We build and repair arm prostheses in a small precision workshop, and sell through dealers whose prosthetists fit them.
Users with small hands ask for a myoelectric hand whose fingers move separately, on a wrist that bends. We need the left one.

1. Quantity: 200 a year. Two fitters build every hand, and we can't commission steel production moulds.
2. Size: at most 220 mm from the coupling's end to the longest fingertip, palm at most 80 mm broad, at most 650 g in all.
3. Grips: round a handle, fingertip pinch, key grip against the index finger's side, hook, and pointing. The other hand may help to change the grip.
4. Fingers close from open in under 1 s, and squeeze a 40 mm handle with 100 N in all.
5. Four fingertips hold 5 kg between them; the thumb opposes two of them. As a hook, the four fingers carry 200 N. A grip must stay shut without power.
6. The wrist locks straight and at 30° either way, set by the other hand. It bears 5 kg in the bent hand, which we count as 5 N m.
7. The palm's frame takes 500 N along the hand. A 90 kg user can lean on the closed fist, with up to 440 N on one knuckle.
8. A knock on the fingertips from behind must not break a finger.
9. It mounts on our quick-disconnect coupling: hand half 17 mm high, 22 mm recess 1.2 mm deep, three M2.5 threads on a 15 mm circle, contact in the middle. Battery (7.4 V, 8 A at most) and two electrodes are in the forearm socket.
10. Use: indoors and out, with sweat and splashes but no immersion; 300 grips a day for three years.
11. A dealer changes a finger with hand tools.

# The design

**What the loads ask of one finger**

The 5 kg gives each fingertip 12.3 N. The 200 N hook load gives each finger 50 N, and the worst place for it is the pad of the straight middle finger, 69 mm from the knuckle. The fist gives one knuckle 440 N. Pointing and uneven objects need fingers that stop independently.

**Five motors, four of them in the palm**

One motor with balance bars would close all the fingers together, and couldn't point. So each digit gets its own motor. The gear motor that has the torque is 10 mm across and 43 mm long. It doesn't fit in the inner finger segments, which are 30, 34 and 37 mm between joints, so the finger motors stand in the palm, one under each of the knuckles, which are about 18 mm apart. The thumb is long enough to hold its own.

A sixth motor could swing the thumb across the palm. Between the frame's foot and the lowest motor end only about 7 mm remain, too little for a 10 mm motor. The user therefore swings the thumb by hand through 58°, between two positions held by a ball plunger.

**A drive that holds without power**

A bevel stage would need a brake on each digit, and the room behind the motors is gone. A worm does both jobs. It has one start, module 0.5 and a 6 mm pitch diameter, so its lead angle is atan(0.5/6) = 4.8°. It locks if friction in the mesh exceeds 0.08; greased steel should give that, but vibration has to be tested.

With 30 teeth on the wheel and a 35:1 gearhead the ratio is 1,050:1. At 20,000 rpm the knuckle turns at 114°/s, and its 92° takes 0.81 s.

At 1.35 A the knuckle gets 1.35 × 3.52 mN m/A × 1,050 × 0.73 × 0.4 = 1.46 N m. The middle joint follows the knuckle at about 0.94:1, so a fingertip load acts on the drive with a lever of 69 + 0.94 × 32 = 99 mm. The 12.3 N thus ask 1.2 N m. That is more than the 0.65 N m that the motor's continuous 0.6 A gives, but the motor only squeezes briefly. Its current is cut 0.2 s after a stall, and the worm holds.

The thumb has 36 teeth and 1.65 A, which give 2.14 N m. Its 2.5 kg at 65 mm ask 1.6 N m.

Since the worm locks, the wheel's teeth take every outside load between the finger's stops. The hook's 50 N at 99 mm make 5 N m, or 660 N at the 7.5 mm pitch radius. I estimate 920 MPa on a single tooth root, which rules out bronze. The wheels are 42CrMo4, hardened to bear 1,300 MPa, and run on hardened stainless worms.

The worm's thrust under a grip or hook load goes through a 4 × 8 mm thrust bearing to the motor's screwed nose. The shaft's tongue slides in the worm's slot, so the gearhead's output shaft carries only torque.

**Knuckles that can be leant on**

Each drive sits in a milled 7075 housing, 9.6 mm wide at the pivot, inside a 16.5 mm fork. Two steel hubs with hexagon stubs key the wheel to the fork. Each has six ribs that engage the printed cheek. Under the hook load the twelve flanks, 2.4 × 1.6 mm each at a radius of 4.8 mm, bear about 23 MPa.

At 90° the segment lies on a ledge of the housing, so the fist's load bypasses the teeth. The 440 N on 27 mm² is 16 MPa on the nylon, which bears about 45. At the other end of travel the fork's roof meets the housing's dome, which also gives the encoder its zero.

**Fingers that curl, and give way from behind**

A motor in each middle joint has no room. A steel link, crossing from housing to outer segment, bends that joint as the knuckle closes. It only pulls: its upper eye is a slot, so a knock from behind folds the fingertip, and a torsion spring straightens it again. The straight middle finger under the hook load pulls it with 50 × 32 / 4.26 = 380 N. Beside the slot 1.5 mm² of steel remain, at 250 MPa. The slot's end is also bent, and I estimate a peak near 1,000 MPa there, so the link is stainless spring steel.

The outer segments have 7075 cores with silicone moulded over them, keyed through holes.

**A wrist lock that doesn't slip**

A friction clamp on a 9 mm radius, with two faces and a coefficient of 0.2, would need 5 / (2 × 0.2 × 0.009) = 1,400 N, and would slip once grease lowered that coefficient. Instead a sprung slide pushes a tooth into one of three slots in a stainless steel rotor. The tooth has a 5° taper, so it wedges tight in its slot, and under 1° of rock is left. At 5 N m it sees 750 N at 6.7 mm from the axis. Overhanging 1.3 mm on a section 10 mm wide and 2 mm thick, it is stressed to about 150 MPa.

Leaning on the fist asks more. 880 N on the ledges, about 14 mm in front of the wrist's axis, put 12.3 N m on the lock, or 1,840 N on the tooth, and press the slide down onto its base. The tooth's neck is 10 × 3 mm, with its middle 2.8 mm from the force, and sees 1,840 × (1/30 + 2.8/15) = 405 MPa. The rotor's land is 1.5 mm thick and 12.4 mm wide; even with the whole force 1 mm from its root it sees 400 MPa. Annealed 420 steel yields at about 350 MPa, so slide and rotor are milled from bar tempered to 32 HRC, which yields at some 800.

The bolt holds the rotor down with 1,840 − 880 = 960 N, half of it on each side, 4.8 mm from the cheek. A 3 mm bolt would bend to 870 MPa. The shank is therefore 4 mm thick and sees 370 MPa, while thread and nut are M3.

**Making two hundred**

Covers, inner finger segments, thumb shell and thumb tip are printed in PA12 powder, which needs no mould and allows the curved 1.5 mm walls with their ribs. Frame, housings and wrist pieces are milled or turned from bar and plate. Only pads, keypad, fingertips and thumb sleeve need moulds, and soft materials let these be simple. The four housings are identical, and all five digits share worm, bearings and motor.

**Leads through the moving joints**

Six loose cores climb from the coupling through the wrist. They fill a 3.24 mm circle in a 3.3 mm liner, so they are threaded bare and get their plug afterwards. The thumb's six cores cross the end of its flexion axle, bent to a radius of 9 mm or more, then rise through a hollow pin on the swivel's axis, where they only twist. Each digit has its own plug on the outer face of the board.

**Assembly and service**

The wrist base goes on the coupling first. Each finger is built complete and screwed to the frame with one M3 screw. Palm cover, thumb, wrist plate, board and back cover follow; the thumb's sleeve and tip come last. To change a finger, the dealer takes out four cover screws, lifts the back cover, pulls one plug and undoes the M3 screw through a hole in the palm cover.

**Check against the brief**

- Quantity: no steel mould is needed. Whether two fitters manage four hands a week isn't shown; the first builds must be timed.
- Length: met, 199 of 220 mm. Palm: met, 72 of 80 mm.
- Mass: met on the mass budget, 545 of 650 g, of which motors are 100 g and coupling 55 g; to be confirmed on the scales.
- Grips: met. Opposed, the thumb meets index and middle finger; at the side, the index. No sensor reads the thumb's swing, so the user sets it and then signals the grip.
- Closing: met, 0.81 of 1 s, unloaded.
- 100 N squeeze: to be tested. Four knuckles give 4 × 1.46 / 0.05 = 117 N if the effective lever is 50 mm.
- 5 kg at the fingertips: met on torque, 1.2 of 1.46 N m, and 1.6 of 2.14 in the thumb.
- Hook, 200 N: to be tested. Teeth and hubs bear it by calculation. The link's slot end comes near its limit, and so does the nylon beside the middle pin, where the cheek next to the link takes about 350 N on 3.5 × 2.4 mm, or 42 MPa. If either yields, it must be made stouter. The worm's small bearings see over three times their grip load.
- Holding without power: to be tested under vibration.
- Wrist angles: met, with slots at 0 and ±30°. 5 N m: to be tested. The tooth bears it by calculation, and so does the bolt: each half takes about 400 N up to 4.8 mm from its cheek, which bends it to some 310 MPa.
- 500 N on the frame: met. At least 60 mm² of section remain, so under 10 MPa in compression. Even 9 mm off centre, the load bends that section, at least 3.8 mm thick, to 500 × 9 / 38 = 120 MPa, of some 480 that 7075 bears.
- Fist: 440 N on one knuckle met, as far as the frame. The whole 90 kg: to be tested. With the wrist locked straight, tooth, rotor and bolt bear the 12.3 N m by calculation, at about half their yield strength or less. But the fist is leant on about 100 mm above the wrist's axis, so a push 5° off the hand's line makes 880 N × 23 mm = 20 N m, and bends the bolt to some 820 of the 900 MPa that it bears. If the lock gives way the user falls, so it must be load-tested with such a push before release. Bent by 30° it could see some 55 N m and would give way. This stays open: either tooth, rotor and bolt become stronger, or you agree that users lean only with the wrist locked straight, and the manual warns them.
- Knocks: to be tested. The fingertip folds, but the knuckle itself has no release either way. What a blow then puts on the wheel's teeth must be worked out against their 1,300 MPa.
- Coupling: met. A 21.94 mm spigot enters the recess by 1 mm, three M2.5 screws stand on the 15 mm circle, and two cores serve the electrodes. Battery current: met. Motor heat at stall, (4 × 1.35² + 1.65²) × 3.6 Ω / 7.4 V, draws 4.9 A before losses in the bridges. Turning under full current, the motors take at most 4 × 1.35 + 1.65 = 7.05 of 8 A. But the hand's fuse and supply plug are rated for 7 A, so the controller must hold the sum to the 6.6 A that the supply is laid out for.
- Splashes: to be tested; the covers have no gaskets, so the board needs a protective coating, which isn't specified yet.
- Three years' life: to be tested. The thumb's gearhead works at 0.148 of its brief 0.15 N m, and the gearheads run faster than their likely continuous speed. Their maker must confirm both for 328,500 grips, or current and speed have to come down.
- Finger change: met, five screws and a plug.

design.py (build123d, millimetres) builds the pieces and their assembly, and ends with product, the parts list, where each made piece names the folder of its shop programs. Its other words: bodies: what moves as one, the first standing still; joins: how the copies of a body hold; joints: a tree, each at 0 in the pose drawn; after: joints that move first; holds_by: the pair that keeps a setting, or hand, or load; stops: copies that meet at the end of a range; loops: pins that close a linkage; couples: gears, screws, belts and cables; followers: pushed along until they touch; springs: their two ends; cables: drawn only; order: each copy with the way it comes from, and how far; show: about six seconds of the product at work; stands: false if it is held, hung or bolted down; mounted: what a wall, door or bench holds; part_of: the larger machine; carries: the load of its use; yearly: how many are made in a year; spec: the ratings, loads, sizes and flows of such a product; drives: what moves each axis; tools: tool points with their payload. Part 1 of 3:

FILE: design.py
"""Small left myoelectric hand: five worm-driven digits, a thumb that is swung by hand, a lockable flexion wrist and a quick-disconnect coupling.

z runs from the coupling to the fingertips, x toward the thumb, y toward the palm side.
A finger's pieces have their origin on its pivot; the thumb's have x outward, y along its pivot and z toward its tip.
"""

import math
from bisect import bisect
from functools import cache
from itertools import accumulate

from build123d import *


X, Y, Z = Vector(1, 0, 0), Vector(0, 1, 0), Vector(0, 0, 1)
SIDES = (-1, 1)
LEAD_IN = 0.3
PRESS, CAP_PRESS, PIN_PRESS, RUN = 0.03, 0.05, 0.02, 0.04  # on the diameter
JOURNAL_PLAY = 0.02  # of what slides home and is set with retaining compound
THREAD_PITCH = {1.6: 0.35, 2: 0.4, 2.5: 0.45, 3: 0.5, 10: 1.5}
CLEARANCE = {1.6: 1.8, 2: 2.2, 2.5: 2.7, 3: 3.2}
SUNK_HEAD, HEAD_SUNK = 2.24, 0.1  # ISO 10642: head over thread; how far it lies under the face

# Fingers: knuckle pivot, lean about y, turn about z, size
FINGERS = {
    "little": ((-25.9, 5.2, 117), -5.5, -10, "short"),
    "ring": ((-8.2, 3.2, 119.6), -1, -4, "medium"),
    "middle": ((9.9, 3, 122.8), 1, 0, "long"),
    "index": ((28.4, 4.5, 119.8), 6.5, 6, "medium"),
}
INNER_LENGTH = {"short": 30, "medium": 34, "long": 37}
OUTER_LENGTH = {"short": 31.5, "medium": 36.5, "long": 39}
KNUCKLE_RANGE = (-2, 90)  # opened, a finger rests on its housing's dome, and its encoder is set to zero there; closed, it lies on the housing's ledge

# Worm drive, the same in all five digits
MODULE, PRESSURE_ANGLE, BACKLASH = 0.5, 20, 0.08
WORM_D, WORM_SPAN, WORM_NECK_D = 6, (-3.2, 2.8), 4.6
WORM_LEAD = math.pi * MODULE
LEAD_ANGLE = math.degrees(math.atan(MODULE / WORM_D))  # under 5 degrees: it locks itself
WORM_END, WORM_SLOT, WORM_SLOT_DEEP, WORM_FLOAT = -11.5, 1.5, 3.5, 0.05
FINGER_TEETH, THUMB_TEETH = 30, 36
WHEEL_W, THROAT_W, WHEEL_HUB_D, HEX, HEX_TIP = 4, 3.2, 6, 4, 1.7
BUSH_D, BUSH_L, END_PLAY = 7, 1.7, 0.1
TIP_BUSH, TIP_BUSH_Z = (2, 5, 2), 3.3
LOW_BEARING, LOW_BEARING_Z, RING_FLOAT = (4, 8, 3), -8.5, 0.3  # MR84; its outer ring floats in the bore, so it takes no thrust
THRUST_BEARING = (4, 8, 3.5)  # F4-8M: a full grip pushes the worm toward the motor with 195 N, in the thumb 240 N
MOTOR_D, MOTOR_L, GEARHEAD_L, ENCODER_D, ENCODER_L, MOTOR_FACE = 10, 43, 16.6, 8, 2.4, -15.1  # the motor itself is 24 long
NOSE_D, NOSE_PITCH, NOSE_END = 9, 0.5, -12.5
MOTOR_SHAFT_D, MOTOR_SHAFT_END = 3, -8.2  # its tongue is in the worm's slot before the nose's thread starts
GEARHEAD_RATIO, MOTOR_RPM = 35, 20000  # three stages, good for 0.15 N m briefly: a full grip asks 0.12 of a finger's, and just under 0.15 of the thumb's

# Knuckle housing and thumb frame
CASE_W, CASE_TOP, CASE_END, DOME_R = 9.6, 6.5, -21, 3.5
CROWN, TUBE_W, TUBE_FRONT, FLARE = 5.8, 12.5, 5, (-12, -9.8)  # crown and front from the worm's axis
WORM_ROOM_D, WHEEL_GAP, HEAD_WALL = 7.4, 0.3, 1.4
CAP_T, CAP_LEDGE, CAP_BOSS_D = 1.6, 0.4, 8.8
TANG_Y, TANG_SCREW_Z = 1.5, -16.8
LEDGE_DOWN, LEDGE_END, LEDGE_ROOT_R, HOLLOW_FROM = 6, 12.5, 1, 13.5  # a fist lies on the ledge, just beyond the place that is leant on; the segment is solid over it
STUD, STUD_D, RECESS_FROM = (-3, 4.9), 2.8, (-6, -0.6)
WALL_IN = WHEEL_W / 2 + END_PLAY
WALL_OUT = WALL_IN + BUSH_L

# Finger segments
FORK_W, FORK_R, FORK_GAP = 16.5, 9.7, 0.3
HUB_D, HUB_T, HUB_OUT, HUB_PCD, HUB_HOLE_D, HUB_HOLES = 12, 1.4, 8.2, 8.4, 2.3, 6
STAR_FROM, STAR_W, STAR_ROOT_R = 5.2, 1.4, 1.4  # a rib between each two holes drives the fork
JOINT_W, JOINT_R, TONGUE_W, WINDOW_DOWN = 14, 5.5, 7.5, 4
PIN_D, PIN_L, SLEEVE_D, PIN_SINK_D = 3.5, 12.6, 6.6, 3.1
LINK_PIN, LINK_PIN_D, SHANK_D, CORE_EYE_R = (5.1, 3.2), 2.3, 2, 2.1  # the link keeps an arm of 3.9 or more about the middle pin, and pulls 160 N at most in a grip
LINK_T, LINK_W, LINK_EYE_R, LINK_HOLE, LINK_SLOT, LINK_SLOT_W = 1, 2.4, 2.4, 2.5, 5, 4
LINK_NOSE = 0.5  # the slotted eye is this much stouter at the end that the pin pulls on
COIL_D, COIL_WIRE, COIL_PITCH, COIL_TURNS, COIL_PRELOAD = 8, 0.7, 0.72, 7, 53  # 12 N mm open, 31 N mm and 1000 MPa in a fist
COIL_LEGS = ((4, 4.55), (7.5, 4.6))  # length, and the face that it bears on: in the core, in the inner segment
COIL_POCKET_W, COIL_POCKET_END, COIL_POCKET_R, ROOF_END = 5.9, 5.6, 1.3, -1
CORE_SEAM_X, CORE_SEAM, SEAM_RUN_OUT = -1.25, (0.4, 0.2), 5  # width and depth; the radius that it ends in
CORE_KEY_D = 2.5
SKIN_FROM, NAIL_W, NAIL_L, NAIL_TILT = 5.9, 7.8, 10.6, 18

# Thumb
SWIVEL, THUMB_Z, THUMB_REACH = (7.6, 14), 64.4, 14.8
THUMB_TURN, THUMB_LEAN = 20, 34.5
OPPOSITION, THUMB_RANGE = 58, (-28, 32)  # opposed, the pad stands between index and middle finger
BARREL_R, BARREL_Z, ARM_R, ARM_FLOOR, STOP_FACE = 7.6, (51.7, 74.8), 6.5, 3.3, (3, 7)
SWIVEL_PIN_D, SWIVEL_THREAD, SWIVEL_HEAD, SWIVEL_SOCKET = 4, (5, 0.5, 4), (6, 3), (3, 2)  # thread, pitch and length; across and high; across and deep
SWIVEL_PIN_END, HOLLOW_PIN_Z, HOLLOW_PIN_BORE, LUG_SHOULDER_D = 63.5, (70.5, 79), 2.6, 3.5  # the lead leaves through the upper pin
LEAD_SLOT_W, LEAD_SLOT_Z, LEAD_MOUTH = 3, (1.5, 3.7), (1, 6)  # its way from the arm to the swivel's axis; the mouth's place and size
LID_T, LID_ROOM, LID_R, LID_BACK, LID_SCREWS = 3, 2, 7, -3.2, ((6, 4.6), (6, -4.6))  # the cover over the lead, on the bracket's arm
LID_POCKET = [(0, 0.3), (4.5, -0.3), (11, -4.4), (17, -5.2), (17, -10), (25, -10), (25, 10), (17.5, 10), (15.5, 4), (4.5, 2.1), (0, 2.7)]  # it grips the lead at the barrel, and lets it swing beyond
STOP_R, STOP_ANGLE, STOP_D, STOP_L, STOP_UP = 6.4, 240, 3, 10, 3.2
PLUNGER_Z, PLUNGER_GAP, PLUNGER_PRELOAD, DIMPLE_D, DIMPLE_PILOT_D = 57.6, 0.2, 0.4, 5.3, 1.5  # the detent holds 0.8 N m, 20 N at the pad
SHELL_SPAN, SHELL_SCREWS, TENON = (8, 45.2), ((4, 12), (4, 18)), (1.5, 12.5, 6.3, 54)
TIP_SCREW, TIP_PILOT_D, SLEEVE_WALL, PAD_T = (8.7, 49.2), 1.25, 1, 1.5
TENON_KEY, LEAD_WAY_W = (4, 7.1, 51.4), 3  # width, face and end of the key that takes the tip's screw
SLEEVE_FOLDS, FOLD_W, FOLD_RISE = (((3.5, 8.5), (10.1, 1.2), (14.1, -7.4)), ((6.4, 0.6), (9, -3.4), (10.7, -7.8))), 1.6, 0.5
RIB_ANGLE, RIB_FIRST, RIB_PITCH, RIB_GROOVE = 15, -9, 1.8, (0.7, 0.45)
RIB_SPANS = ((50.5, 62), (47.5, 65), (46, 68), (45.5, 70.5), (47.5, 72.5), (52, 73), (56, 72.5), (60, 71))  # where each groove starts and ends
# along, across from and to, thickness from and to, fullness, widest line; the root is fuller on the palm side, over the lead
SLEEVE_ROWS = [(-10.6, -14.5, 13.8, -7.6, 10.2, 3.5, 0), (-9.3, -14.5, 15.8, -8.9, 11.4, 3.5, 0), (-6.5, -14.5, 18, -9.6, 12, 3.5, 0), (-3, -14.5, 19.5, -9.9, 12.1, 3.5, 0),
               (2, -13.5, 20.2, -10, 12.1, 3.5, 0), (8, -9.5, 20.3, -10, 12.1, 3.3, 0), (14, -4.8, 20, -10, 12, 3.1, 0), (20, -4.2, 19.3, -10, 11.4, 2.9, 0),
               (28, -4.2, 19.1, -10, 10.4, 2.7, 0), (37, -4.3, 19.1, -10, 10, 2.6, 0), (45, -4.4, 19.1, -10, 10, 2.6, 0)]
SLEEVE_MOUTH = [(7, -15), (7, -7), (-2, -6.5), (-4, 2), (-1, 10), (-1, 15.5), (-22, 15.5), (-22, -15)]
TIP_ROWS = [(SHELL_SPAN[1], -3.5, 18.3, -9, 9, 2.6), (51, -5.1, 18.6, -9, 9, 2.6), (55.5, -5.9, 18.2, -8.9, 8.9, 2.6), (59.3, -6.3, 16.8, -8.7, 8.7, 2.6),
            (65, -6, 13.9, -8.1, 8.1, 2.5), (70, -5.1, 11.7, -7.3, 7.3, 2.4), (78.9, -1.9, 8.4, -5.4, 5.4, 2.3)]
TIP_END = (4, "dome")
PAD_SEAM = [(-2, 46), (1.9, 47.4), (5.7, 50.3), (8.5, 54.1), (9.7, 58.2), (9.6, 62.7), (8.2, 68.1), (6.2, 72.7), (4, 77), (1, 84)]

# Covers: height, x from and to, y from and to, fullness of palm and back, widest line
PALM_ROWS = [(44.5, -26.1, 26.1, -19, 20.3, (2.6, 2.6), 2.5), (55, -27.9, 28.6, -20, 19.6, (3, 3.2), 2.5), (66, -29.9, 31, -20, 18.5, (3.4, 3.6), 2.5),
             (80, -32, 33.8, -19.4, 16.7, (3.8, 3.9), 2.5), (94, -33.6, 35.6, -16.9, 15.2, (4.6, 4.2), 2.5), (105, -34.6, 36.7, -14.5, 14.8, (5, 4.4), 2.5),
             (116, -34.8, 36.9, -14.2, 14.6, (5, 4.4), 2.5)]
# A ridge runs down the back from each knuckle: half its width, its height, and where it fades out
RIDGES, RIDGE_FULL = {"little": (6, 0.5, 76), "ring": (8, 0.9, 62), "middle": (5.5, 0.9, 58), "index": (7, 0.8, 66)}, 92
COVER_WALL, COVER_SPLIT, SEAM = 1.5, 4, 0.1
ROOF_BACK, ROOF_PALM, ROOF_T = 13, 10.5, 1.3  # under each knuckle pivot
BACK_RAMPS, PALM_RAMPS = ((-21.3, -17.1), (-2.7, 1.5), (17.1, 21.8)), ((-16.5, -13), (0.5, 4), (16, 19.5))
ROOF_WEB, WEB_RAMPS, ROOF_SHOULDERS, WEB_SHOULDERS = 9, ((-19.3, -15.3), (-1.3, 2.2), (17.8, 21.8)), (-32, 32), (-25, 26)
NOTCH_W, NOTCH_END, NOTCH_FLARE, RIM_R = 6.2, -18.6, 6, 0.6  # the notch widens upward at this angle
KEYPAD_Z, KEYPAD_W, KEYPAD_H, KEYPAD_T = 54.7, 33.8, 10, 0.9
KEY_X, KEY_D, KEY_RISE, KEY_EDGE, KEY_STEM_D, LAMP_D = 12.2, 8, 0.6, 0.55, 2.6, 2.6
COVER_SCREWS = ((-16.8, 92), (17.8, 92.5), (-21.3, 50.5), (21.3, 50.5))
BOSS_D, INSERT_D, INSERT_L = 5.4, 3, 4
SCOOP = [(11.1, 38), (11.1, 74.5), (27, 91), (50, 91), (50, 38)]  # room for the thumb's root
SCOOP_Y, LUG_BOSS_R, LUG_ROOM_TOP, WELL_W = 6.6, 6.5, 84.6, 10.8  # the well reaches this far from the swivel, for the lead's cover
PALM_PAD = [(-22, 58), (-5, 58), (-5, 88), (20, 88), (25.5, 97), (-26.5, 96)]
PAD_SUNK, PAD_PROUD, PAD_RIB_PITCH = 0.3, 1.1, 4
PALM_RIB_T, PALM_RIB_X, PALM_RIB_Z, SCREW_WELL_D = 1.4, -12.5, (55, 62, 69, 76, 82, 89, 96), 10.6  # ribs under the pad stand on the chassis

# Chassis
PLATE_Y, THIN_Y, CHASSIS_TOP = (1.3, 10.5), 5.1, 12.3
FOOT_Z, FOOT_X, FOOT_Y, FOOT_SCREWS = (44.5, 51.5), 16, -11, (11, 7.3)
LUG_R, UPPER_LUG_Z, FOOT_SHOULDER_X, SEAT_PLAY, RELIEF_D = 4.5, (75, 80), 14.5, 0.1, 3
CHASSIS_WINDOWS = ([(-18, 56), (-5, 56), (-5, 74), (-22.5, 74)], [(-23.5, 83), (-9.5, 83), (-9.5, 88), (-24.5, 88)], [(-5, 80), (11, 80), (11, 95), (-5, 94)])
POST_D, CABLE_Y, CABLE_HOLE_D, PLUNGER_BOSS_Y, PLUNGER_BOSS_W = 4.6, -5.5, 4.3, -2, 14
LINER_BORE, LINER_Z, LINER_COLLAR = 3.3, (32, 52.5), (6, 1)
MOTOR_CORE_D, SUPPLY_CORE_DS = 0.6, (1, 1, 0.6, 0.6, 1, 1)  # PTFE-covered: 0.6 is AWG 28, 1 is AWG 24

# Main board
BOARD_Y, BOARD_T = -13.2, 1
BOARD_SIDE = [(15, 45.8), (17, 49.5), (17, 74.5), (20, 76), (20, 84), (17, 88.6), (3.5, 88.6), (3.5, 74.6), (2.5, 73.6)]  # the leads come up round its sides and through the notch
BOARD_EDGE = [*BOARD_SIDE, *((-x, z) for x, z in BOARD_SIDE[::-1])]
BOARD_SCREWS = ((-4, 48.6), (4, 48.6), (-16.1, 80), (16.9, 80))
# The sockets stand on the board's outer face: place, and the side that each opens to
MOTOR_SOCKETS = {"little": (-14, 61.6, -1), "ring": (-14, 71.8, -1), "middle": (14, 71.8, 1), "index": (14, 61.6, 1), "thumb": (6.8, 81.1, -1)}
SUPPLY_SOCKET, SUPPLY_PITCH, MOTOR_WAYS, MOTOR_PITCH = (-7.3, 81.1, 1), 1.5, 6, 1.2
MOTOR_SOCKET_SIZE, SUPPLY_SOCKET_SIZE, SWITCH_SIZE = (9, 4.5, 1.6), (12.8, 6.1, 2), (3, 2.5, 1.6)

# Wrist
WRIST_Z, WRIST_RANGE, WRIST_TURN = 35, 30, 340
WRIST_STOP, TOOTH_LEAD_IN = WRIST_RANGE + 2, 0.45  # the stops lie beyond the outer slots, and the tooth's two lead-ins draw the wrist back from 3 degrees off
HEEL_BEVEL = 0.9  # it clears the wrist plate at the stop
PLATE_Z, PLATE_BOSS_D, PLATE_EDGE, PLATE_PROUD = (40, 42.3, 44.5), 34, 0.8, 0.3
PLATE_DISH = (19, 10)  # the underside rises from this radius, at this angle
ROTOR_R, ROTOR_W, ROTOR_TOP, ROTOR_BAND, ROTOR_EDGE = 9, 12.4, 7, (3, 0.4), 0.7
ROTOR_SCREWS = [(side * 4.2, y) for side in SIDES for y in (-7.1, 5.8)]
ROTOR_BUSH = (5, 4, 9, 2.7)  # sleeve and flange
TOOTH_DOWN, TOOTH_T, TOOTH_Y, TOOTH_W, LOCK_TRAVEL = 5, 1.8, (5.4, 9.2, 11), 10, 3.4  # its underside; at the gauge line; tip, end of the taper, heel
TOOTH_GAUGE = 6.2  # tooth and slots are gauged here; the tip reaches on into a slot's round end, so a thick tooth too lies flat on the land
TOOTH_TAPER, SLOT_END, SLOT_RELIEF_D, SLIDE_PLAY, BOLT_PLAY = 5, 5.8, 1.9, 0.04, 0.03  # the springs wedge the tooth in, and it locks itself: under 1 degree of rock is left
CHEEK_X, CHEEK_Y = (8.95, 11.8), 5
BASE_D, BASE_Z, NECK_D, BASE_FLAT = 35, (17, 22.5, 25.5), (33.8, 28.4), (-14, 19.2)
CAP_TOP, CAP_R, CAP_SCREWS, CAP_SCREW_BORE = 30.5, 2, (10.3, 7.7), 3.3
SLIDE_W, SLIDE_TOP, SLIDE_END, SLIDE_WINDOW = 16.4, 29, 11.5, (-13, 8)
BUTTON_W, BUTTON_BOTTOM, BUTTON_FRONT, BUTTON_EDGE, BUTTON_SLOPE = 18, 19.5, -22.6, -20.6, (-18, 21)  # the top falls from here, at this angle
LOCK_SPRING_X, LOCK_SPRING_Z, LOCK_SPRING_END = 4.9, 23.3, -7.3
LOCK_SPRING_D, LOCK_SPRING_WIRE, LOCK_SPRING_FREE = 3, 0.35, 12.5
GUIDE_D, GUIDE_L, GUIDE_IN = 2, 8, 3  # a solid pin in each spring, and how deep it is set into the button
BOLT_D, BOLT_HEAD, BOLT_THREAD_D, BOLT_THREAD, BOLT_SOCKET, BOLT_SOCKET_DEEP, NUT_H = 4, (5.5, 3.2), 3, 5.5, 2, 1.5, 4  # the shank is thicker than the thread: a user who leans on the fist pulls it up with 960 N
BOLT_L = 2 * CHEEK_X[1] + NUT_H + 0.5
WRIST_BUSH_BORE = BOLT_D + PRESS  # the bush closes to the bolt's size as it is pressed in
COUPLING_PCD, PILOT = 15, (22, 1)
LEAD_BUSH_Y, LEAD_BUSH_D, LEAD_BUSH_BORE, LEAD_BUSH_COLLAR = -3.2, 7, 5.4, (8.5, 1)
CAGE_D, CAGE_Z, BALL_D, BALL_Z, BALLS, BALL_PHASE = 33.8, (0.6, 7), 2, 5, 20, -6
RACE_D, CORE_D, COLLAR_D, INDEX_RING_D, INDEX_RING_Z, COAX_D = 31.5, 29, 35.7, 37.5, (10.1, 12.5), 9
BUTTON_BACK = BASE_FLAT[0] - LOCK_TRAVEL


# Helpers for features

def polar(r, angle):
    return r * math.cos(math.radians(angle)), r * math.sin(math.radians(angle))


def outline(plane, points, radius=0):
    """A polygon on a plane, its corners rounded."""
    with BuildSketch(plane) as sketch:
        Polygon(*points, align=None)
        if radius:
            fillet(sketch.vertices(), radius)
    face = sketch.face() if plane == Plane.XY else sketch.sketch.face()
    return face if face.normal_at().dot(plane.z_dir) > 0 else -face


def front(y):
    """The plane at y that is seen from the back of the hand: x to the right, z up."""
    return Plane.XZ.offset(-y)


def block(x, y, z):
    (x0, x1), (y0, y1), (z0, z1) = sorted(x), sorted(y), sorted(z)
    return Solid.make_box(x1 - x0, y1 - y0, z1 - z0, Plane((x0, y0, z0)))


def both(width):
    return -width / 2, width / 2


def rod(at, way, d, length):
    return Solid.make_cylinder(d / 2, length, Plane(at, z_dir=way))


def bore(at, way, d, depth):
    add(rod(at, way, d, depth), mode=Mode.SUBTRACT)


def sink(at, way, d, above=1):
    """A 90 degree countersink that is d across at the face."""
    add(Solid.make_cone(d / 2, 0, d / 2, Plane(at, z_dir=way)), mode=Mode.SUBTRACT)
    if above:
        bore(at, -Vector(way), d, above)


def drill_depth(size, depth):
    return depth + 2 * THREAD_PITCH[size]


def tapped(at, way, size, depth):
    """A blind tapped hole: the thread at its major diameter, the tap drill two pitches deeper."""
    bore(at, way, size, depth)
    bore(at, way, size - THREAD_PITCH[size], drill_depth(size, depth))


def turned(points):
    """The half section (radius, z) of a round piece."""
    return outline(Plane.XZ, points)


def ring_section(bore_d, d, length, edge=0.15):
    r, outer = bore_d / 2, d / 2
    return list(dict.fromkeys([(r, 0), (outer - edge, 0), (outer, edge), (outer, length - edge), (outer - edge, length), (r, length)]))


def hexagon(plane, across_flats):
    """A corner lies on the plane's x."""
    return outline(plane, [polar(across_flats / math.sqrt(3), 60 * k) for k in range(6)])


def on(at, way):
    return Plane(at, z_dir=way).location


def lead(frame, way):
    return tuple(round(v, 5) for v in Plane(frame).from_local_coords(Vector(way)) - frame.position)


def spot(frame, *at):
    return tuple(round(v, 4) for v in Plane(frame).from_local_coords(Vector(*at)))


# Helpers for lofted bodies

UPRIGHT = Plane((0, 0, 0), x_dir=Z, z_dir=Y)


def section(x, y0, y1, z0, z1, n, mid, relief=None):
    """A superellipse across X: y0 to y1 wide at height mid, z0 to z1 high, of fullness n above and below. relief(x, y) stands out from its lower half."""
    y, half, edges = (y0 + y1) / 2, (y1 - y0) / 2, []
    for high, power in zip((z1 - mid, z0 - mid), n):
        turns = [k * math.pi / 400 for k in range(401)]
        rise = [abs(math.sin(t)) ** (2 / power) if 0 < k < 400 else 0 for k, t in enumerate(turns)]
        fine = [Vector(x, y + half * math.copysign(abs(math.cos(t)) ** (2 / power), math.cos(t)), mid + high * r) for t, r in zip(turns, rise)]
        steps = 36 if relief and high < 0 else 12
        if steps > 12:
            fine = [p - Z * (relief(x, p.Y) * r) for p, r in zip(fine, rise)]
        run = [0, *accumulate((b - a).length for a, b in zip(fine, fine[1:]))]
        spots = [(bisect(run, s := run[-1] * k / steps) - 1, s) for k in range(1, steps)]
        points = [fine[0], *(fine[i] + (fine[i + 1] - fine[i]) * ((s - run[i]) / (run[i + 1] - run[i])) for i, s in spots), fine[-1]]
        ways = [Vector(0, 0, way * high).normalized() * (run[-1] / steps) for way in (1, -1)]
        edges.append(Edge.make_spline(points, ways, parameters=list(range(steps + 1)), scale=False))
    return Wire(edges)


def rounded(row, before, depth, how):
    """Rows that close an end over depth: a "dome" that keeps the body's taper, or a joint's barrel whose edges are softened by the share `how`."""
    out = []
    for f in (0.12, 0.2, 0.3, 0.4, 0.5, 0.6, 0.7, 0.8, 0.87, 0.93, 0.97, 0.99, 1):
        back = depth * (1 - math.sqrt(1 - f * f))
        share = back / (before[0] - row[0]) if how == "dome" else 0
        y0, y1, z0, z1, mid = (row[i] + share * (before[i] - row[i]) for i in (1, 2, 3, 4, 6))
        y, wide = (y0 + y1) / 2, f if how == "dome" else 1 - how * (1 - f) ** 2
        out.append((row[0] + back, y + (y0 - y) * wide, y + (y1 - y) * wide, mid + (z0 - mid) * f, mid + (z1 - mid) * f, row[5], mid))
    return out


def even(rows, count):
    """Rows at even steps, on curves that pass through the given ones and never overshoot them."""
    flat = [(*r[:5], *(r[5] if isinstance(r[5], tuple) else (r[5], r[5])), r[6]) for r in rows]
    steps = [math.hypot(b[0] - a[0], max(abs(v - u) for u, v in zip(a[1:5], b[1:5]))) for a, b in zip(flat, flat[1:])]
    rates = [[(v - u) / h for u, v in zip(a, b)] for a, b, h in zip(flat, flat[1:], steps)]
    slopes = [rates[0], *([2 * p * q / (p + q) if p * q > 0 else 0 for p, q in zip(a, b)] for a, b in zip(rates, rates[1:])), rates[-1]]
    out = []
    for i in range(count):
        s, k = i * sum(steps) / (count - 1), 0
        while k < len(steps) - 1 and s > steps[k]:
            s, k = s - steps[k], k + 1
        t, h = s / steps[k], steps[k]
        r = [(1 + 2 * t) * (1 - t) ** 2 * a + t * (1 - t) ** 2 * h * p + t * t * (3 - 2 * t) * b + t * t * (t - 1) * h * q for a, b, p, q in zip(flat[k], flat[k + 1], slopes[k], slopes[k + 1])]
        out.append((*r[:5], (r[5], r[6]), r[7]))
    return out


def body(rows, wall=0, start=None, end=None, past=(1, 1), count=20, relief=None):
    """A smooth solid along z through the rows. With wall: the room inside it, which runs past each open end."""
    rows = [(*r[:6], r[6] if len(r) > 6 else (r[3] + r[4]) / 2) for r in rows]
    if wall:
        near = [(rows[max(k - 1, 0)], rows[min(k + 1, len(rows) - 1)]) for k in range(len(rows))]
        rows = [(r[0], *(r[i] + wall * math.hypot(1, (b[i] - a[i]) / (b[0] - a[0])) * (1 if i % 2 else -1) for i in range(1, 5)), *r[5:]) for r, (a, b) in zip(rows, near)]
    for way, how, over in ((1, start, past[0]), (-1, end, past[1])):
        first, rest = (rows[0], rows[1:]) if way > 0 else (rows[-1], rows[-2::-1])
        first = (first[0] + way * (wall if how else -over * bool(wall)), *first[1:])
        rows = ((rounded(first, rest[0], way * (how[0] - wall), how[1]) if how else [first]) + rest)[::way]
    return Solid.make_loft([UPRIGHT * section(*r, relief) for r in even(rows, count)])


# Places

def knuckle(finger):
    at, lean, turn, _ = FINGERS[finger]
    return Pos(at) * Rot(0, lean, 0) * Rot(0, 0, turn)


def size_of(finger):
    return FINGERS[finger][3]


def middle_joint(finger):
    return knuckle(finger) * Pos(0, 0, INNER_LENGTH[size_of(finger)])


def centres(teeth):
    return (teeth * MODULE + WORM_D) / 2


def pocket_r(teeth):
    return (teeth + 2) * MODULE / 2 + WHEEL_GAP


HEAD_R = pocket_r(FINGER_TEETH) + HEAD_WALL
LEDGE_ROOT = math.sqrt((HEAD_R + LEDGE_ROOT_R) ** 2 - (LEDGE_DOWN - LEDGE_ROOT_R) ** 2), LEDGE_ROOT_R - LEDGE_DOWN  # the centre of the round between head and ledge


def link_span(size):
    """From the stud on the housing to the pin in the finger core."""
    return Vector(0, LINK_PIN[0] - STUD[0], INNER_LENGTH[size] + LINK_PIN[1] - STUD[1])


BRACKET = Pos(*SWIVEL, THUMB_Z) * Rot(0, 0, THUMB_TURN)
THUMB = BRACKET * Pos(THUMB_REACH, 0, 0) * Rot(0, THUMB_LEAN, 0)
THUMB_GEAR = THUMB * Plane((0, 0, 0), x_dir=-Y, z_dir=-Z).location
GEARS = {**{f: (knuckle(f), FINGER_TEETH) for f in FINGERS}, "thumb": (THUMB_GEAR, THUMB_TEETH)}
WORMS = {digit: frame * Pos(0, -centres(teeth), 0) for digit, (frame, teeth) in GEARS.items()}
ACROSS = {side: Plane((0, 0, 0), x_dir=Y, z_dir=X * side).location for side in SIDES}  # z along the pivot
PLUNGER = on((SWIVEL[0], SWIVEL[1] - BARREL_R - PLUNGER_GAP, PLUNGER_Z), Y)
STOP_AT = tuple(a + b for a, b in zip(SWIVEL, polar(STOP_R, STOP_ANGLE)))
COUPLING_SCREWS = [polar(COUPLING_PCD / 2, 90 + 120 * k) for k in range(3)]


def corners(x, y):
    return [(i * x, j * y) for i in SIDES for j in SIDES]


# The worm drives

def d_section(z, width, teeth):
    """The housing's half-round back at height z."""
    crown, flat = -centres(teeth) - CROWN, -centres(teeth) + TUBE_FRONT
    with BuildSketch(Plane.XY.offset(z)) as sketch:
        with BuildLine():
            Polyline((-width / 2, crown + width / 2), (-width / 2, flat), (width / 2, flat), (width / 2, crown + width / 2))
            ThreePointArc((width / 2, crown + width / 2), (0, crown), (-width / 2, crown + width / 2))
        make_face()
    return sketch.sketch.face()


def arch(y, grow, down, half=False):
    """The outline of the housing's dome, seen from the back."""
    with BuildSketch(front(y)) as sketch:
        with Locations((0, CASE_TOP + grow)):
            Rectangle(CASE_W + 2 * grow, CASE_TOP + grow - down, align=(Align.CENTER, Align.MAX))
        fillet(sketch.vertices().group_by(Axis.Y)[-1], DOME_R + grow)
        if half:
            split(bisect_by=Plane.YZ)
    return sketch.sketch.face()


def worm_bores():
    """Diameter and upper end of each step of the worm's bore."""
    return [(MOTOR_D + 0.1, MOTOR_FACE), (NOSE_D, NOSE_END + 0.8), (NOSE_D - NOSE_PITCH, NOSE_END + 1.7), (LOW_BEARING[1], LOW_BEARING_Z + LOW_BEARING[2] + RING_FLOAT),
            (WORM_ROOM_D, WORM_SPAN[1] + 0.2), (TIP_BUSH[1], TIP_BUSH_Z + TIP_BUSH[2]), (TIP_BUSH[1] - 0.55, TIP_BUSH_Z + TIP_BUSH[2] + 0.55)]


def gear_case(teeth, tang):
    worm_y, dome_y = -centres(teeth), -centres(teeth) - CROWN + CASE_W / 2
    with BuildPart() as case:
        extrude(arch(dome_y, 0, FLARE[1]), -dome_y, Y)
        revolve(arch(dome_y, 0, FLARE[1], half=True), Axis((0, dome_y, 0), -Z), 180)
        loft([d_section(FLARE[0], TUBE_W, teeth), d_section(FLARE[1], CASE_W, teeth)], ruled=True)
        extrude(d_section(CASE_END, TUBE_W, teeth), FLARE[0] - CASE_END, Z)
        add(block(both(CASE_W), (worm_y + TUBE_FRONT, tang), (CASE_END, 0)))
        add(rod((-CASE_W / 2, 0, 0), X, 2 * (pocket_r(teeth) + HEAD_WALL), CASE_W))
        for d, top in worm_bores():
            bore((0, worm_y, CASE_END), Z, d, top - CASE_END)
        sink((0, worm_y, CASE_END), Z, MOTOR_D + 0.1 + 2 * LEAD_IN, 0)
        bore((CASE_W / 2, 0, 0), -X, 2 * pocket_r(teeth), CASE_W / 2 + WALL_IN)
        bore((CASE_W / 2, 0, 0), -X, 2 * (pocket_r(teeth) + CAP_LEDGE), CAP_T)
        sink((CASE_W / 2, 0, 0), -X, 2 * (pocket_r(teeth) + CAP_LEDGE + LEAD_IN), 0)
        bore((0, 0, 0), -X, BUSH_D, CASE_W)
    return case.part


def make_knuckle_housing():
    with BuildPart() as housing:
        add(gear_case(FINGER_TEETH, TANG_Y))
        with BuildSketch(Plane.YZ) as ledge:  # the stop of the closed finger
            Polygon((0, TANG_SCREW_Z), (TANG_Y, TANG_SCREW_Z), (TANG_Y, -HEAD_R), (LEDGE_END, -HEAD_R), (LEDGE_END, -LEDGE_DOWN), (0, -LEDGE_DOWN), align=None)
            Circle(HEAD_R)
            for corner, r in ((LEDGE_ROOT, LEDGE_ROOT_R), ((TANG_Y, -HEAD_R), 1.5), ((LEDGE_END, -HEAD_R), 2)):
                fillet(ledge.vertices().sort_by_distance(corner)[0], r)
            Circle(HEAD_R - 0.1, mode=Mode.SUBTRACT)
            split(bisect_by=Plane.YZ)
        extrude(amount=CASE_W / 2, both=True)
        with BuildSketch(Plane.YZ.offset(-WALL_OUT)):  # the link lies in this recess
            with Locations(RECESS_FROM):
                RectangleRounded(20, 20, 3.2, align=Align.MIN)
        extrude(amount=-2, mode=Mode.SUBTRACT)
        bore((0, *STUD), -X, SHANK_D, CASE_W)
        bore((0, TANG_Y, TANG_SCREW_Z), -Y, 3, TANG_Y + centres(FINGER_TEETH))
    return housing.part


def make_thumb_frame():
    floor, head, (near, far) = THUMB_REACH - ARM_FLOOR, pocket_r(THUMB_TEETH) + HEAD_WALL, STOP_FACE
    with BuildPart() as frame:
        add(gear_case(THUMB_TEETH, 0))
        with BuildSketch(Plane.YZ):  # at each end of the thumb's range a lug lies flat on the floor of the bracket's fork
            for side, limit in zip((1, -1), THUMB_RANGE):
                heel = polar(head, math.degrees(math.atan2(far, floor) + math.acos(head / math.hypot(far, floor))))
                with Locations(Rot(0, 0, THUMB_LEAN - limit)):
                    Polygon(*[(u, side * v) for u, v in ((head, 0), (floor, near), (floor, far), heel, polar(head - 0.8, 45), polar(head - 0.8, 20))][::side], align=None)
        extrude(amount=CASE_W / 2, both=True)
        for out, along in SHELL_SCREWS:
            bore((-CASE_W / 2, -out, -along), X, 2.5, CASE_W)
    return frame.part


def cap_section(teeth):
    r, high = pocket_r(teeth) + CAP_LEDGE + CAP_PRESS / 2, CASE_W / 2 - WALL_IN
    return [(BUSH_D / 2 + LEAD_IN, 0), (r, 0), (r, CAP_T - LEAD_IN), (r - LEAD_IN, CAP_T), (CAP_BOSS_D / 2, CAP_T), (CAP_BOSS_D / 2, high), (BUSH_D / 2, high), (BUSH_D / 2, LEAD_IN)]


def gear_cap(teeth):
    with BuildPart() as cap:
        revolve(turned(cap_section(teeth)), Axis.Z)
    return cap.part


def make_knuckle_cap():
    return gear_cap(FINGER_TEETH)


def make_thumb_cap():
    return gear_cap(THUMB_TEETH)


def worm_section(stock=0):
    """stock: what is left on the two journals for grinding."""
    (low, high), tip, neck, shoulder = WORM_SPAN, WORM_D / 2 + MODULE, WORM_NECK_D / 2, TIP_BUSH_Z - WORM_FLOAT
    big, small = (LOW_BEARING[0] - JOURNAL_PLAY) / 2 + stock, (TIP_BUSH[0] - RUN) / 2 + stock
    top, seat = TIP_BUSH_Z + TIP_BUSH[2] - 0.1, LOW_BEARING_Z + LOW_BEARING[2]
    return [(0, WORM_END), (big - LEAD_IN, WORM_END), (big, WORM_END + LEAD_IN), (big, seat), (neck, seat), (neck, low), (tip, low), (tip, high), (neck, high), (neck, shoulder),
            (small, shoulder), (small, top - 0.2), (small - 0.2, top), (0, top)]


def worm_gap(r):
    """Half the width of the thread's groove at radius r."""
    return WORM_LEAD / 4 + (r - WORM_D / 2) * math.tan(math.radians(PRESSURE_ANGLE))


def make_worm():
    root, over = WORM_D / 2 - 1.25 * MODULE, WORM_D / 2 + MODULE + 0.1
    path = Edge.make_helix(WORM_LEAD, WORM_LEAD, WORM_D / 2)
    groove = Solid.sweep(turned([(root, -worm_gap(root)), (over, -worm_gap(over)), (over, worm_gap(over)), (root, worm_gap(root))]), path, is_frenet=True)
    with BuildPart() as worm:  # single start, right hand
        revolve(turned(worm_section()), Axis.Z)
        for turn in range(-3, 3):
            add(Pos(0, 0, turn * WORM_LEAD) * Rot(0, 0, 90) * groove, mode=Mode.SUBTRACT)
        slot = [(WORM_SLOT / 2 + LEAD_IN, WORM_END), (WORM_SLOT / 2, WORM_END + LEAD_IN), (WORM_SLOT / 2, WORM_END + WORM_SLOT_DEEP)]
        extrude(outline(Plane.YZ, slot + [(-y, z) for y, z in slot[::-1]]), WORM_D / 2, both=True, mode=Mode.SUBTRACT)
    return worm.part


def throat(side):
    """How far the flanks rise this far from a wheel's middle plane, as they wrap round the worm. Beyond the throat they run straight, and let the grease in."""
    return math.hypot(WORM_D / 2, min(abs(side), THROAT_W / 2)) - WORM_D / 2


def gear_face(teeth, rise):
    """Involute teeth, the first on +x, their flanks shifted outward by rise."""
    pitch, angle = teeth * MODULE / 2, math.radians(PRESSURE_ANGLE)
    base, root, tip = pitch * math.cos(angle), pitch - 1.25 * MODULE, pitch + MODULE
    foot, thickness = root + 0.54 * MODULE, WORM_LEAD / 2 - BACKLASH + 2 * rise * math.tan(angle)
    involute = lambda a: math.tan(a) - a
    half = lambda r: math.degrees(thickness / (2 * pitch) + involute(angle) - involute(math.acos(base / r)))
    radii, step, edges = [foot + (tip - foot) * k / 4 for k in range(5)], 360 / teeth, []
    for k in range(teeth):
        up, down = ([polar(r, k * step + side * half(r)) for r in radii] for side in SIDES)
        edges += [Edge.make_spline([Vector(p) for p in up]), Edge.make_three_point_arc(up[-1], polar(tip, k * step), down[-1]), Edge.make_spline([Vector(p) for p in down[::-1]]),
                  Edge.make_three_point_arc(down[0], polar(root, (k + 0.5) * step), polar(foot, (k + 1) * step - half(foot)))]
    return Face(Wire(edges))


WHEEL_JOURNAL = WHEEL_HUB_D - RUN - PRESS  # the thin bush closes as it is pressed in


def wheel_section(r, stock=0):
    """stock: what is left on the two journals for grinding."""
    hub = WHEEL_JOURNAL / 2 + stock
    upper = [(r, WHEEL_W / 2), (hub, WHEEL_W / 2), (hub, WALL_OUT - 0.2), (hub - 0.2, WALL_OUT), (0, WALL_OUT)]
    return [(x, -z) for x, z in upper[::-1]] + upper


def worm_wheel(teeth):
    """Throated, and of hardened steel, since the worm locks and the teeth take every outside load; they slide at 0.18 m/s, phosphated and in MoS2 grease.
    A full grip puts 320 MPa on a root and 770 on the flanks at most; 50 N on a straight fingertip puts 920 on a single root, of 1300 that it bears."""
    twist = math.degrees(math.tan(math.radians(LEAD_ANGLE)) / (teeth * MODULE / 2))
    with BuildPart() as wheel:
        loft([Pos(0, 0, z) * Rot(0, 0, twist * z) * gear_face(teeth, throat(z)) for z in (WHEEL_W * k / 6 for k in range(-3, 4))])
        revolve(turned(wheel_section(WHEEL_HUB_D / 2 + 0.5)), Axis.Z)
        extrude(hexagon(Plane.XY, HEX), WALL_OUT, both=True, mode=Mode.SUBTRACT)
    return wheel.part


def make_knuckle_wheel():
    return worm_wheel(FINGER_TEETH)


def make_thumb_wheel():
    return worm_wheel(THUMB_TEETH)


def ring(section_points):
    with BuildPart() as piece:
        revolve(turned(section_points), Axis.Z)
    return piece.part


SPACER_SECTION = ring_section(LOW_BEARING[0] + 0.1, 5.2, LOW_BEARING_Z - NOSE_END - THRUST_BEARING[2], 0)  # on the inner ring alone; ground to each drive's measured gap, less the worm's float
WHEEL_BUSH_SECTION = ring_section(WHEEL_HUB_D, BUSH_D + PRESS, BUSH_L)
TIP_BUSH_SECTION = ring_section(TIP_BUSH[0], TIP_BUSH[1] + PRESS, TIP_BUSH[2])


def make_bearing_spacer():
    return ring(SPACER_SECTION)


def make_wheel_bush():
    return ring(WHEEL_BUSH_SECTION)


def make_tip_bush():
    return ring(TIP_BUSH_SECTION)


# The fingers

def inner_rows(length):
    fork, joint, waist = FORK_W / 2, JOINT_W / 2, length - 14
    return [(-FORK_R, -fork, fork, -FORK_R, FORK_R, (4.2, 3.6), 0), (3.5, -fork, fork, -13.7, 9.5, (4.2, 3.5), 0), (7.5, -8, 8, -14.7, 9, (4, 3.2), 0),
            (12.5, -7.05, 7.05, -12.2, 8.1, (3.8, 2.9), 0), (waist, -6.55, 6.55, -9, 7.5, (3.6, 2.8), 0), (length - 7, -6.85, 6.85, -6.8, 7, (3.8, 3.1), 0),
            (length + JOINT_R, -joint, joint, -JOINT_R, JOINT_R, (4, 3.8), 0)]


def hub_star(plane, play=0):
    with BuildSketch(plane) as star:
        with PolarLocations(0, HUB_HOLES // 2, 180 / HUB_HOLES):
            Rectangle(HUB_D + 1, STAR_W + play)
        fillet(star.vertices().sort_by_distance((0, 0))[:HUB_HOLES], STAR_ROOT_R - play / 2)
        Circle(HUB_D / 2 + 1.5 * play, mode=Mode.INTERSECT)
    return star.sketch.face()


def inner_segment(size):
    length, gap, tongue = INNER_LENGTH[size], CASE_W / 2 + FORK_GAP, TONGUE_W / 2 + 0.15
    slope, dome = link_span(size).Y / link_span(size).Z, CASE_W / 2 - centres(FINGER_TEETH) - CROWN
    band = lambda z, side: STUD[0] + (z - STUD[1]) * slope + side * LINK_EYE_R
    with BuildPart() as segment:
        add(body(inner_rows(length), start=(FORK_R, 0.2), end=(JOINT_R, 0.3), count=30))
        with BuildSketch(Plane.YZ):  # the fork round the knuckle
            Circle(HEAD_R + 0.45)
            Polygon((-16, -12), (16, -12), (16, 5.6), (0, 5.6), (0, 2), (-16, 2), align=None)
            with Locations(Rot(0, 0, KNUCKLE_RANGE[1]) * Pos(0, -LEDGE_DOWN)):  # the face that lies on the ledge
                Rectangle(LEDGE_END + 0.4, 10, align=(Align.MIN, Align.MAX))
                Rectangle(LEDGE_ROOT[0] + 0.25, LEDGE_DOWN, align=Align.MIN)
        extrude(amount=gap, both=True, mode=Mode.SUBTRACT)
        add(Rot(KNUCKLE_RANGE[0], 0, 0) * Pos(0, 0, -FORK_GAP) * Solid.extrude(arch(-16, FORK_GAP, 0), Y * 16), mode=Mode.SUBTRACT)  # its roof is the stop
        loft([arch(dome - 0.6, FORK_GAP - 0.1, -6), arch(dome - 5, FORK_GAP + 2, -6)], ruled=True, mode=Mode.SUBTRACT)
        with BuildSketch(front(-10)):  # the window over the spring
            with Locations((0, length - WINDOW_DOWN)):
                RectangleRounded(2 * tongue, 14, 1.2, align=(Align.CENTER, Align.MIN))
        extrude(amount=-20, mode=Mode.SUBTRACT)
        with BuildSketch(Plane.YZ):  # room for the core to turn
            with Locations((0, length)):
                Circle(JOINT_R + 0.1)
            Polygon((-1.2, length - 8.3), (12, length - 8.3), (12, length), (-1.2, length), align=None)
        extrude(amount=tongue, both=True, mode=Mode.SUBTRACT)
        add(block((-4.3, 3.3), (-COIL_LEGS[1][1], 4), (HOLLOW_FROM, length - 8.8)), mode=Mode.SUBTRACT)
        add(block(both(6.6), (-COIL_LEGS[1][1], 4), (HOLLOW_FROM, length)), mode=Mode.SUBTRACT)
        # The link's way passes the middle pin on the palm side, and leaves the cheek whole where the pin bears
        link_way = [(-6.4, 4), (band(4, 1.1), 4), (band(length - 15, 1.1), length - 15), (9, length - 8), (9, length + 7), *((band(z, -1), z) for z in (length + 7, length - 10))]
        extrude(outline(Plane.YZ.offset(-gap), link_way), gap - 3, X, mode=Mode.SUBTRACT)
        bore((-JOINT_W, LINK_PIN[0], length + LINK_PIN[1]), X, LINK_PIN_D + 0.5, 2 * JOINT_W)  # the link pin goes in from one side and is driven out from the other
        bore((-JOINT_W, 0, length), X, PIN_D, 2 * JOINT_W)
        for side in SIDES:
            with BuildSketch(Plane(ACROSS[side]).offset(HUB_OUT - HUB_T)):
                Circle(HUB_D / 2 + 0.15)
            extrude(amount=3, mode=Mode.SUBTRACT)
            extrude(hub_star(Plane(ACROSS[side]), 0.1), HUB_OUT - HUB_T, X * side, mode=Mode.SUBTRACT)
            sink((side * JOINT_W / 2, 0, length), -X * side, 2 * SUNK_HEAD + 0.1)
    return segment.part


def make_inner_segment_short():
    return inner_segment("short")


def make_inner_segment_medium():
    return inner_segment("medium")


def make_inner_segment_long():
    return inner_segment("long")


def knuckle_hub(hole):
    """Two of these meet in the middle of the worm wheel, and one screw draws them together."""
    with BuildPart() as hub:
        with BuildSketch(Plane.XY.offset(HUB_OUT - HUB_T)):
            Circle(HUB_D / 2)
            with PolarLocations(HUB_PCD / 2, HUB_HOLES):
                Circle(HUB_HOLE_D / 2, mode=Mode.SUBTRACT)
        extrude(amount=HUB_T)
        extrude(hub_star(Plane.XY.offset(STAR_FROM)), HUB_OUT - HUB_T - STAR_FROM, Z)
        extrude(hexagon(Plane.XY, HEX - RUN), STAR_FROM, Z)
        revolve(turned([(HEX_TIP, 0), (HEX_TIP + 1, 0), (HEX_TIP + 1, 1)]), Axis.Z, mode=Mode.SUBTRACT)
        bore((0, 0, 0), Z, hole, HUB_OUT)
        sink((0, 0, HUB_OUT), -Z, 2 * SUNK_HEAD, 0)
    return hub.part


def make_plain_hub():
    return knuckle_hub(CLEARANCE[2])


def make_tapped_hub():
    return knuckle_hub(2)


def core_keys(length):
    """Holes that the skin runs through."""
    return [(0.8, 11), (3, length - 13)]

def core_side(size):
    length, r = OUTER_LENGTH[size], JOINT_R - 0.2
    with BuildSketch(Plane.YZ) as side:
        Polygon((-r, 0), (0, 0), (LINK_PIN[0] + 1.4, LINK_PIN[1] + 1.5), (4.3, 7), (4.6, 0.5 * length), (8, length - 3.8), (3.6, length - 2.4),
                (-2.6, 0.5 * length), (-3.4, 9.5), (-r, SKIN_FROM), align=None)
        fillet(side.vertices().sort_by(Axis.Y)[-2:], 1.5)
        Circle(r)
        with Locations(LINK_PIN):
            Circle(CORE_EYE_R)
            Circle(SHANK_D / 2, mode=Mode.SUBTRACT)
        Circle(SLEEVE_D / 2, mode=Mode.SUBTRACT)
        with Locations(*core_keys(length)):
            Circle(CORE_KEY_D / 2, mode=Mode.SUBTRACT)
    return side.sketch.face()


SEAM_PATH = [(0.2 - JOINT_R + CORE_SEAM[1] - SEAM_RUN_OUT, z) for z in (ROOF_END - 2, SKIN_FROM - 1.7)]


def finger_core(size):
    with BuildPart() as core:
        extrude(core_side(size), TONGUE_W / 2, both=True)
        with BuildSketch(front(-COIL_LEGS[0][1])):
            with Locations((0, COIL_POCKET_END)):
                RectangleRounded(COIL_POCKET_W, 16, COIL_POCKET_R, align=(Align.CENTER, Align.MAX))
        extrude(amount=-14, mode=Mode.SUBTRACT)
        with BuildSketch(front(-8)):
            with Locations((0, ROOF_END)):
                RectangleRounded(COIL_POCKET_W, 10, COIL_POCKET_R, align=(Align.CENTER, Align.MAX))
        extrude(amount=-8, mode=Mode.SUBTRACT)
        with BuildSketch(Plane.YZ.offset(CORE_SEAM_X)):  # the seam down its back is a groove
            SlotArc(Edge.make_line(*SEAM_PATH), 2 * SEAM_RUN_OUT)
        extrude(amount=CORE_SEAM[0] / 2, both=True, mode=Mode.SUBTRACT)
    return core.part


def make_finger_core_short():
    return finger_core("short")


def make_finger_core_medium():
    return finger_core("medium")


def make_finger_core_long():
    return finger_core("long")


def outer_rows(length):
    """The pad curls toward the palm, but the very tip stays near the joint's line, so that a straight finger presses 3.5 N end-on."""
    return [(SKIN_FROM, -5.7, 5.7, -6.1, 6.8, 3.4), (SKIN_FROM + 1, -6.3, 6.3, -6.3, 7.1, 3.4), (SKIN_FROM + 3, -6.5, 6.5, -6.3, 7.3, 3.4), (0.5 * length, -6.5, 6.5, -5.2, 7.6, 3.3),
            (length - 10, -6.15, 6.15, -2.5, 9.5, 3.2, 2.8), (length, -5.3, 5.3, -0.3, 11.2, 3, 3.2)]


@cache
def fingertip_shape(size):
    length = OUTER_LENGTH[size]
    nail = Plane((0, -1.9, length - NAIL_L), x_dir=X, z_dir=(0, *polar(1, 180 - NAIL_TILT)))
    with BuildPart() as tip:
        add(body(outer_rows(length), end=(4.2, "dome"), count=30))
        extrude(outline(Plane.YZ, [(-0.5, SKIN_FROM), (-0.5, 0), (12, 0), (12, SKIN_FROM + 8)]), JOINT_W, both=True, mode=Mode.SUBTRACT)
        for rise in (0, 3):  # the nail lies in a hollow with a sloping rim
            with BuildSketch(nail.offset(rise)):
                with Locations((0, NAIL_L)):
                    RectangleRounded(NAIL_W + 2 * rise, 2 * (NAIL_L + rise), 3 + rise)
        loft(ruled=True, mode=Mode.SUBTRACT)
    return tip.part


def fingertip(size):
    with BuildPart() as tip:
        add(fingertip_shape(size))
        add(finger_core(size), mode=Mode.SUBTRACT)
    return tip.part


def make_fingertip_short():
    return fingertip("short")


def make_fingertip_medium():
    return fingertip("medium")


def make_fingertip_long():
    return fingertip("long")


def link(size):
    """It only pulls: a blow from behind folds the outer segment by up to 50 degrees, and the pin runs down the slot; at the last the soft skin cushions its nose."""
    span = link_span(size).length
    with BuildPart() as piece:
        with BuildSketch() as flat:
            Circle(LINK_EYE_R)
            Rectangle(span, LINK_W, align=(Align.MIN, Align.CENTER))
            with Locations((span + (LINK_NOSE - LINK_SLOT) / 2, 0)):
                SlotCenterToCenter(LINK_SLOT + LINK_NOSE, LINK_SLOT_W)
            fillet([v for v in flat.vertices() if abs(abs(v.Y) - LINK_W / 2) < 1e-6], 2)
            Circle(STUD_D / 2, mode=Mode.SUBTRACT)
            with Locations((span - LINK_SLOT / 2, 0)):
                SlotCenterToCenter(LINK_SLOT, LINK_HOLE, mode=Mode.SUBTRACT)
        extrude(amount=LINK_T)
    return piece.part


def make_link_short():
    return link("short")


def make_link_medium():
    return link("medium")


def make_link_long():
    return link("long")


def link_place(finger):
    return knuckle(finger) * Plane((-WALL_OUT - 0.05 - LINK_T, *STUD), x_dir=link_span(size_of(finger)), z_dir=X).location


def shoulder_pin(journal, out, length, stock=0):
    """A hardened journal for the link, and a shank that is pressed in as far as the shoulder. stock: what is left on both for grinding."""
    big, small = journal / 2 + stock, (SHANK_D + PIN_PRESS) / 2 + stock
    return [(0, -out), (big, -out), (big, 0), (small, 0), (small, length - 0.2 - stock), (small - 0.2 - stock, length), (0, length)]


LINK_OUT = WALL_OUT + LINK_T + 0.1
STUD_SIZES = STUD_D - RUN, LINK_OUT - WALL_OUT, BUSH_L - 0.1
LINK_PIN_SIZES = LINK_PIN_D, LINK_OUT - TONGUE_W / 2, TONGUE_W


def make_link_stud():
    return ring(shoulder_pin(*STUD_SIZES))


def make_link_pin():
    return ring(shoulder_pin(*LINK_PIN_SIZES))


SLEEVE_SECTION = ring_section(PIN_D, SLEEVE_D + PRESS, TONGUE_W)


def make_spring_sleeve():
    return ring(SLEEVE_SECTION)


def make_middle_pin():
    with BuildPart() as pin:
        Cylinder((PIN_D - RUN) / 2, PIN_L)
        Cylinder(1, PIN_L, mode=Mode.SUBTRACT)
        for side in SIDES:
            sink((0, 0, side * PIN_L / 2), -Z * side, PIN_SINK_D, 0)
    return pin.part


def coil():
    """The spring's wire: the tip of its first leg, the coil, the tip of its second. Its x is the finger's y, its y the finger's z."""
    splay = [math.degrees(math.asin((face - COIL_WIRE / 2 - COIL_D / 2) / leg)) for leg, face in COIL_LEGS]
    turns = COIL_TURNS - sum(splay) / 360
    helix = Pos(0, 0, -turns * COIL_PITCH / 2) * Rot(0, 0, 180 + splay[0]) * Edge.make_helix(COIL_PITCH, turns * COIL_PITCH, COIL_D / 2)
    return helix @ 0 - (helix % 0) * COIL_LEGS[0][0], helix, helix @ 1 + (helix % 1) * COIL_LEGS[1][0], turns


def make_finger_spring():
    first, helix, last, _ = coil()
    disc = lambda at, way: Face(Wire.make_circle(COIL_WIRE / 2, Plane(at, z_dir=way)))
    with BuildPart() as spring:
        add(Solid.sweep(disc(helix @ 0, helix % 0), helix, is_frenet=True))
        for root, tip in ((helix @ 0, first), (helix @ 1, last)):
            extrude(disc(root, tip - root), (tip - root).length, tip - root)
    return spring.part


# The thumb

def swivel_angles():
    """Where a thing on the chassis lies in the bracket's own frame, in the side and in the opposed position."""
    return -THUMB_TURN, -THUMB_TURN - OPPOSITION


def make_swivel_bracket():
    low, high = (z - THUMB_Z for z in BARREL_Z)
    with BuildPart() as bracket:
        add(rod((0, 0, low), Z, 2 * BARREL_R, high - low))
        with BuildSketch(Plane.XZ):
            Rectangle(THUMB_REACH, 2 * ARM_R, align=(Align.MIN, Align.CENTER))
            with Locations((THUMB_REACH, 0)):
                Circle(ARM_R)
        extrude(amount=BARREL_R, both=True)
        add(block((ARM_FLOOR, 30), both(CASE_W + 0.4), (low, high)), mode=Mode.SUBTRACT)
        with BuildSketch(front(-LEAD_SLOT_W / 2)):  # the lead's way in, between the two pins
            SlotArc(Edge.make_line(*((0, z) for z in LEAD_SLOT_Z)), LEAD_SLOT_W)
        extrude(amount=-2 * BARREL_R, mode=Mode.SUBTRACT)
        sink((LEAD_MOUTH[0], BARREL_R, LEAD_SLOT_Z[0]), -Y, LEAD_MOUTH[1])
        for x, z in LID_SCREWS:
            bore((x, 0, z), Y, 2, BARREL_R)
        for z in ((ARM_R, high), (low, -ARM_R)):
            add(block((ARM_FLOOR, 20), both(20), z), mode=Mode.SUBTRACT)
        bore((0, 0, low), Z, SWIVEL_PIN_D + RUN, high - low)
        sink((0, 0, low), Z, SWIVEL_PIN_D + 2 * LEAD_IN, 0)
        extrude(hexagon(Plane(BRACKET.inverse() * THUMB_GEAR * ACROSS[1]), HEX), BARREL_R, both=True, mode=Mode.SUBTRACT)
        first, last = (STOP_ANGLE + a for a in swivel_angles())
        with BuildSketch(Plane.XY.offset(low)):  # the stop pin's way
            SlotArc(Edge.make_circle(STOP_R - 0.2, start_angle=last, end_angle=first), STOP_D)
            Polygon(polar(STOP_R, last), polar(12, last), polar(12, (first + last) / 2), polar(12, first), polar(STOP_R, first), align=None)
            for angle in (first, last):
                with Locations(Location(polar(STOP_R - 0.2, angle), angle)):
                    Rectangle(4, STOP_D, align=(Align.MIN, Align.CENTER))
        extrude(amount=STOP_UP, mode=Mode.SUBTRACT)
        for turn in swivel_angles():
            out = Vector(*polar(1, 270 + turn))
            sink(out * BARREL_R + Z * (PLUNGER_Z - THUMB_Z), -out, DIMPLE_D)
            bore(out * BARREL_R + Z * (PLUNGER_Z - THUMB_Z), -out, DIMPLE_PILOT_D, DIMPLE_D / 2)
    return bracket.part


LID_FACE, LEAD_Y = BARREL_R + LID_T, BARREL_R + LID_ROOM / 2


def make_lead_cover():
    """It shuts the thumb's lead in, from the sleeve to the swivel's axis."""
    with BuildPart() as cover:
        with BuildSketch(front(BARREL_R - 1)):
            with Locations((LID_BACK, 0)):
                Rectangle(THUMB_REACH - LID_BACK, 2 * LID_R, align=(Align.MIN, Align.CENTER))
            with Locations((THUMB_REACH, 0)):
                Circle(LID_R)
        extrude(amount=-LID_T - 1)
        add(rod((0, 0, -10), Z, 2 * BARREL_R + 0.2, 20), mode=Mode.SUBTRACT)
        add(block((-1.5, 30), (0, BARREL_R), both(20)), mode=Mode.SUBTRACT)
        extrude(outline(Plane.XY, [(LID_BACK, BARREL_R + 0.8), (-0.6, LID_FACE), (LID_BACK, LID_FACE)]), 10, both=True, mode=Mode.SUBTRACT)
        extrude(outline(front(0), LID_POCKET, 0.8), BARREL_R + LID_ROOM, Y, mode=Mode.SUBTRACT)
        for x, z in LID_SCREWS:
            bore((x, 0, z), Y, CLEARANCE[2], LID_FACE)
            sink((x, LID_FACE, z), -Y, 2 * SUNK_HEAD)
    return cover.part


def make_thumb_axle():
    """It is pressed through bracket and wheel, so that the wheel stands without play."""
    with BuildPart() as axle:
        extrude(hexagon(Plane.XY, HEX + PIN_PRESS), BARREL_R, both=True)
        for side in SIDES:
            revolve(turned([(HEX_TIP, side * BARREL_R), (HEX_TIP + 1, side * BARREL_R), (HEX_TIP + 1, side * (BARREL_R - 1))]), Axis.Z, mode=Mode.SUBTRACT)
    return axle.part


def swivel_pin_section(stock=0):
    """From the face under its head. stock: what is left on the shank for grinding."""
    (d, pitch, long), (head, high), shank, end = SWIVEL_THREAD, SWIVEL_HEAD, (SWIVEL_PIN_D - JOURNAL_PLAY) / 2 + stock, SWIVEL_PIN_END - FOOT_Z[0]
    neck = d / 2 - 0.7 * pitch
    return [(0, -high), (head / 2 - 0.2, -high), (head / 2, 0.2 - high), (head / 2, 0), (neck, 0), (neck, 2 * pitch), (d / 2, 2 * pitch), (d / 2, long - LEAD_IN), (d / 2 - LEAD_IN, long),
            (shank, long), (shank, end - 0.5), (shank - 0.5, end), (0, end)]
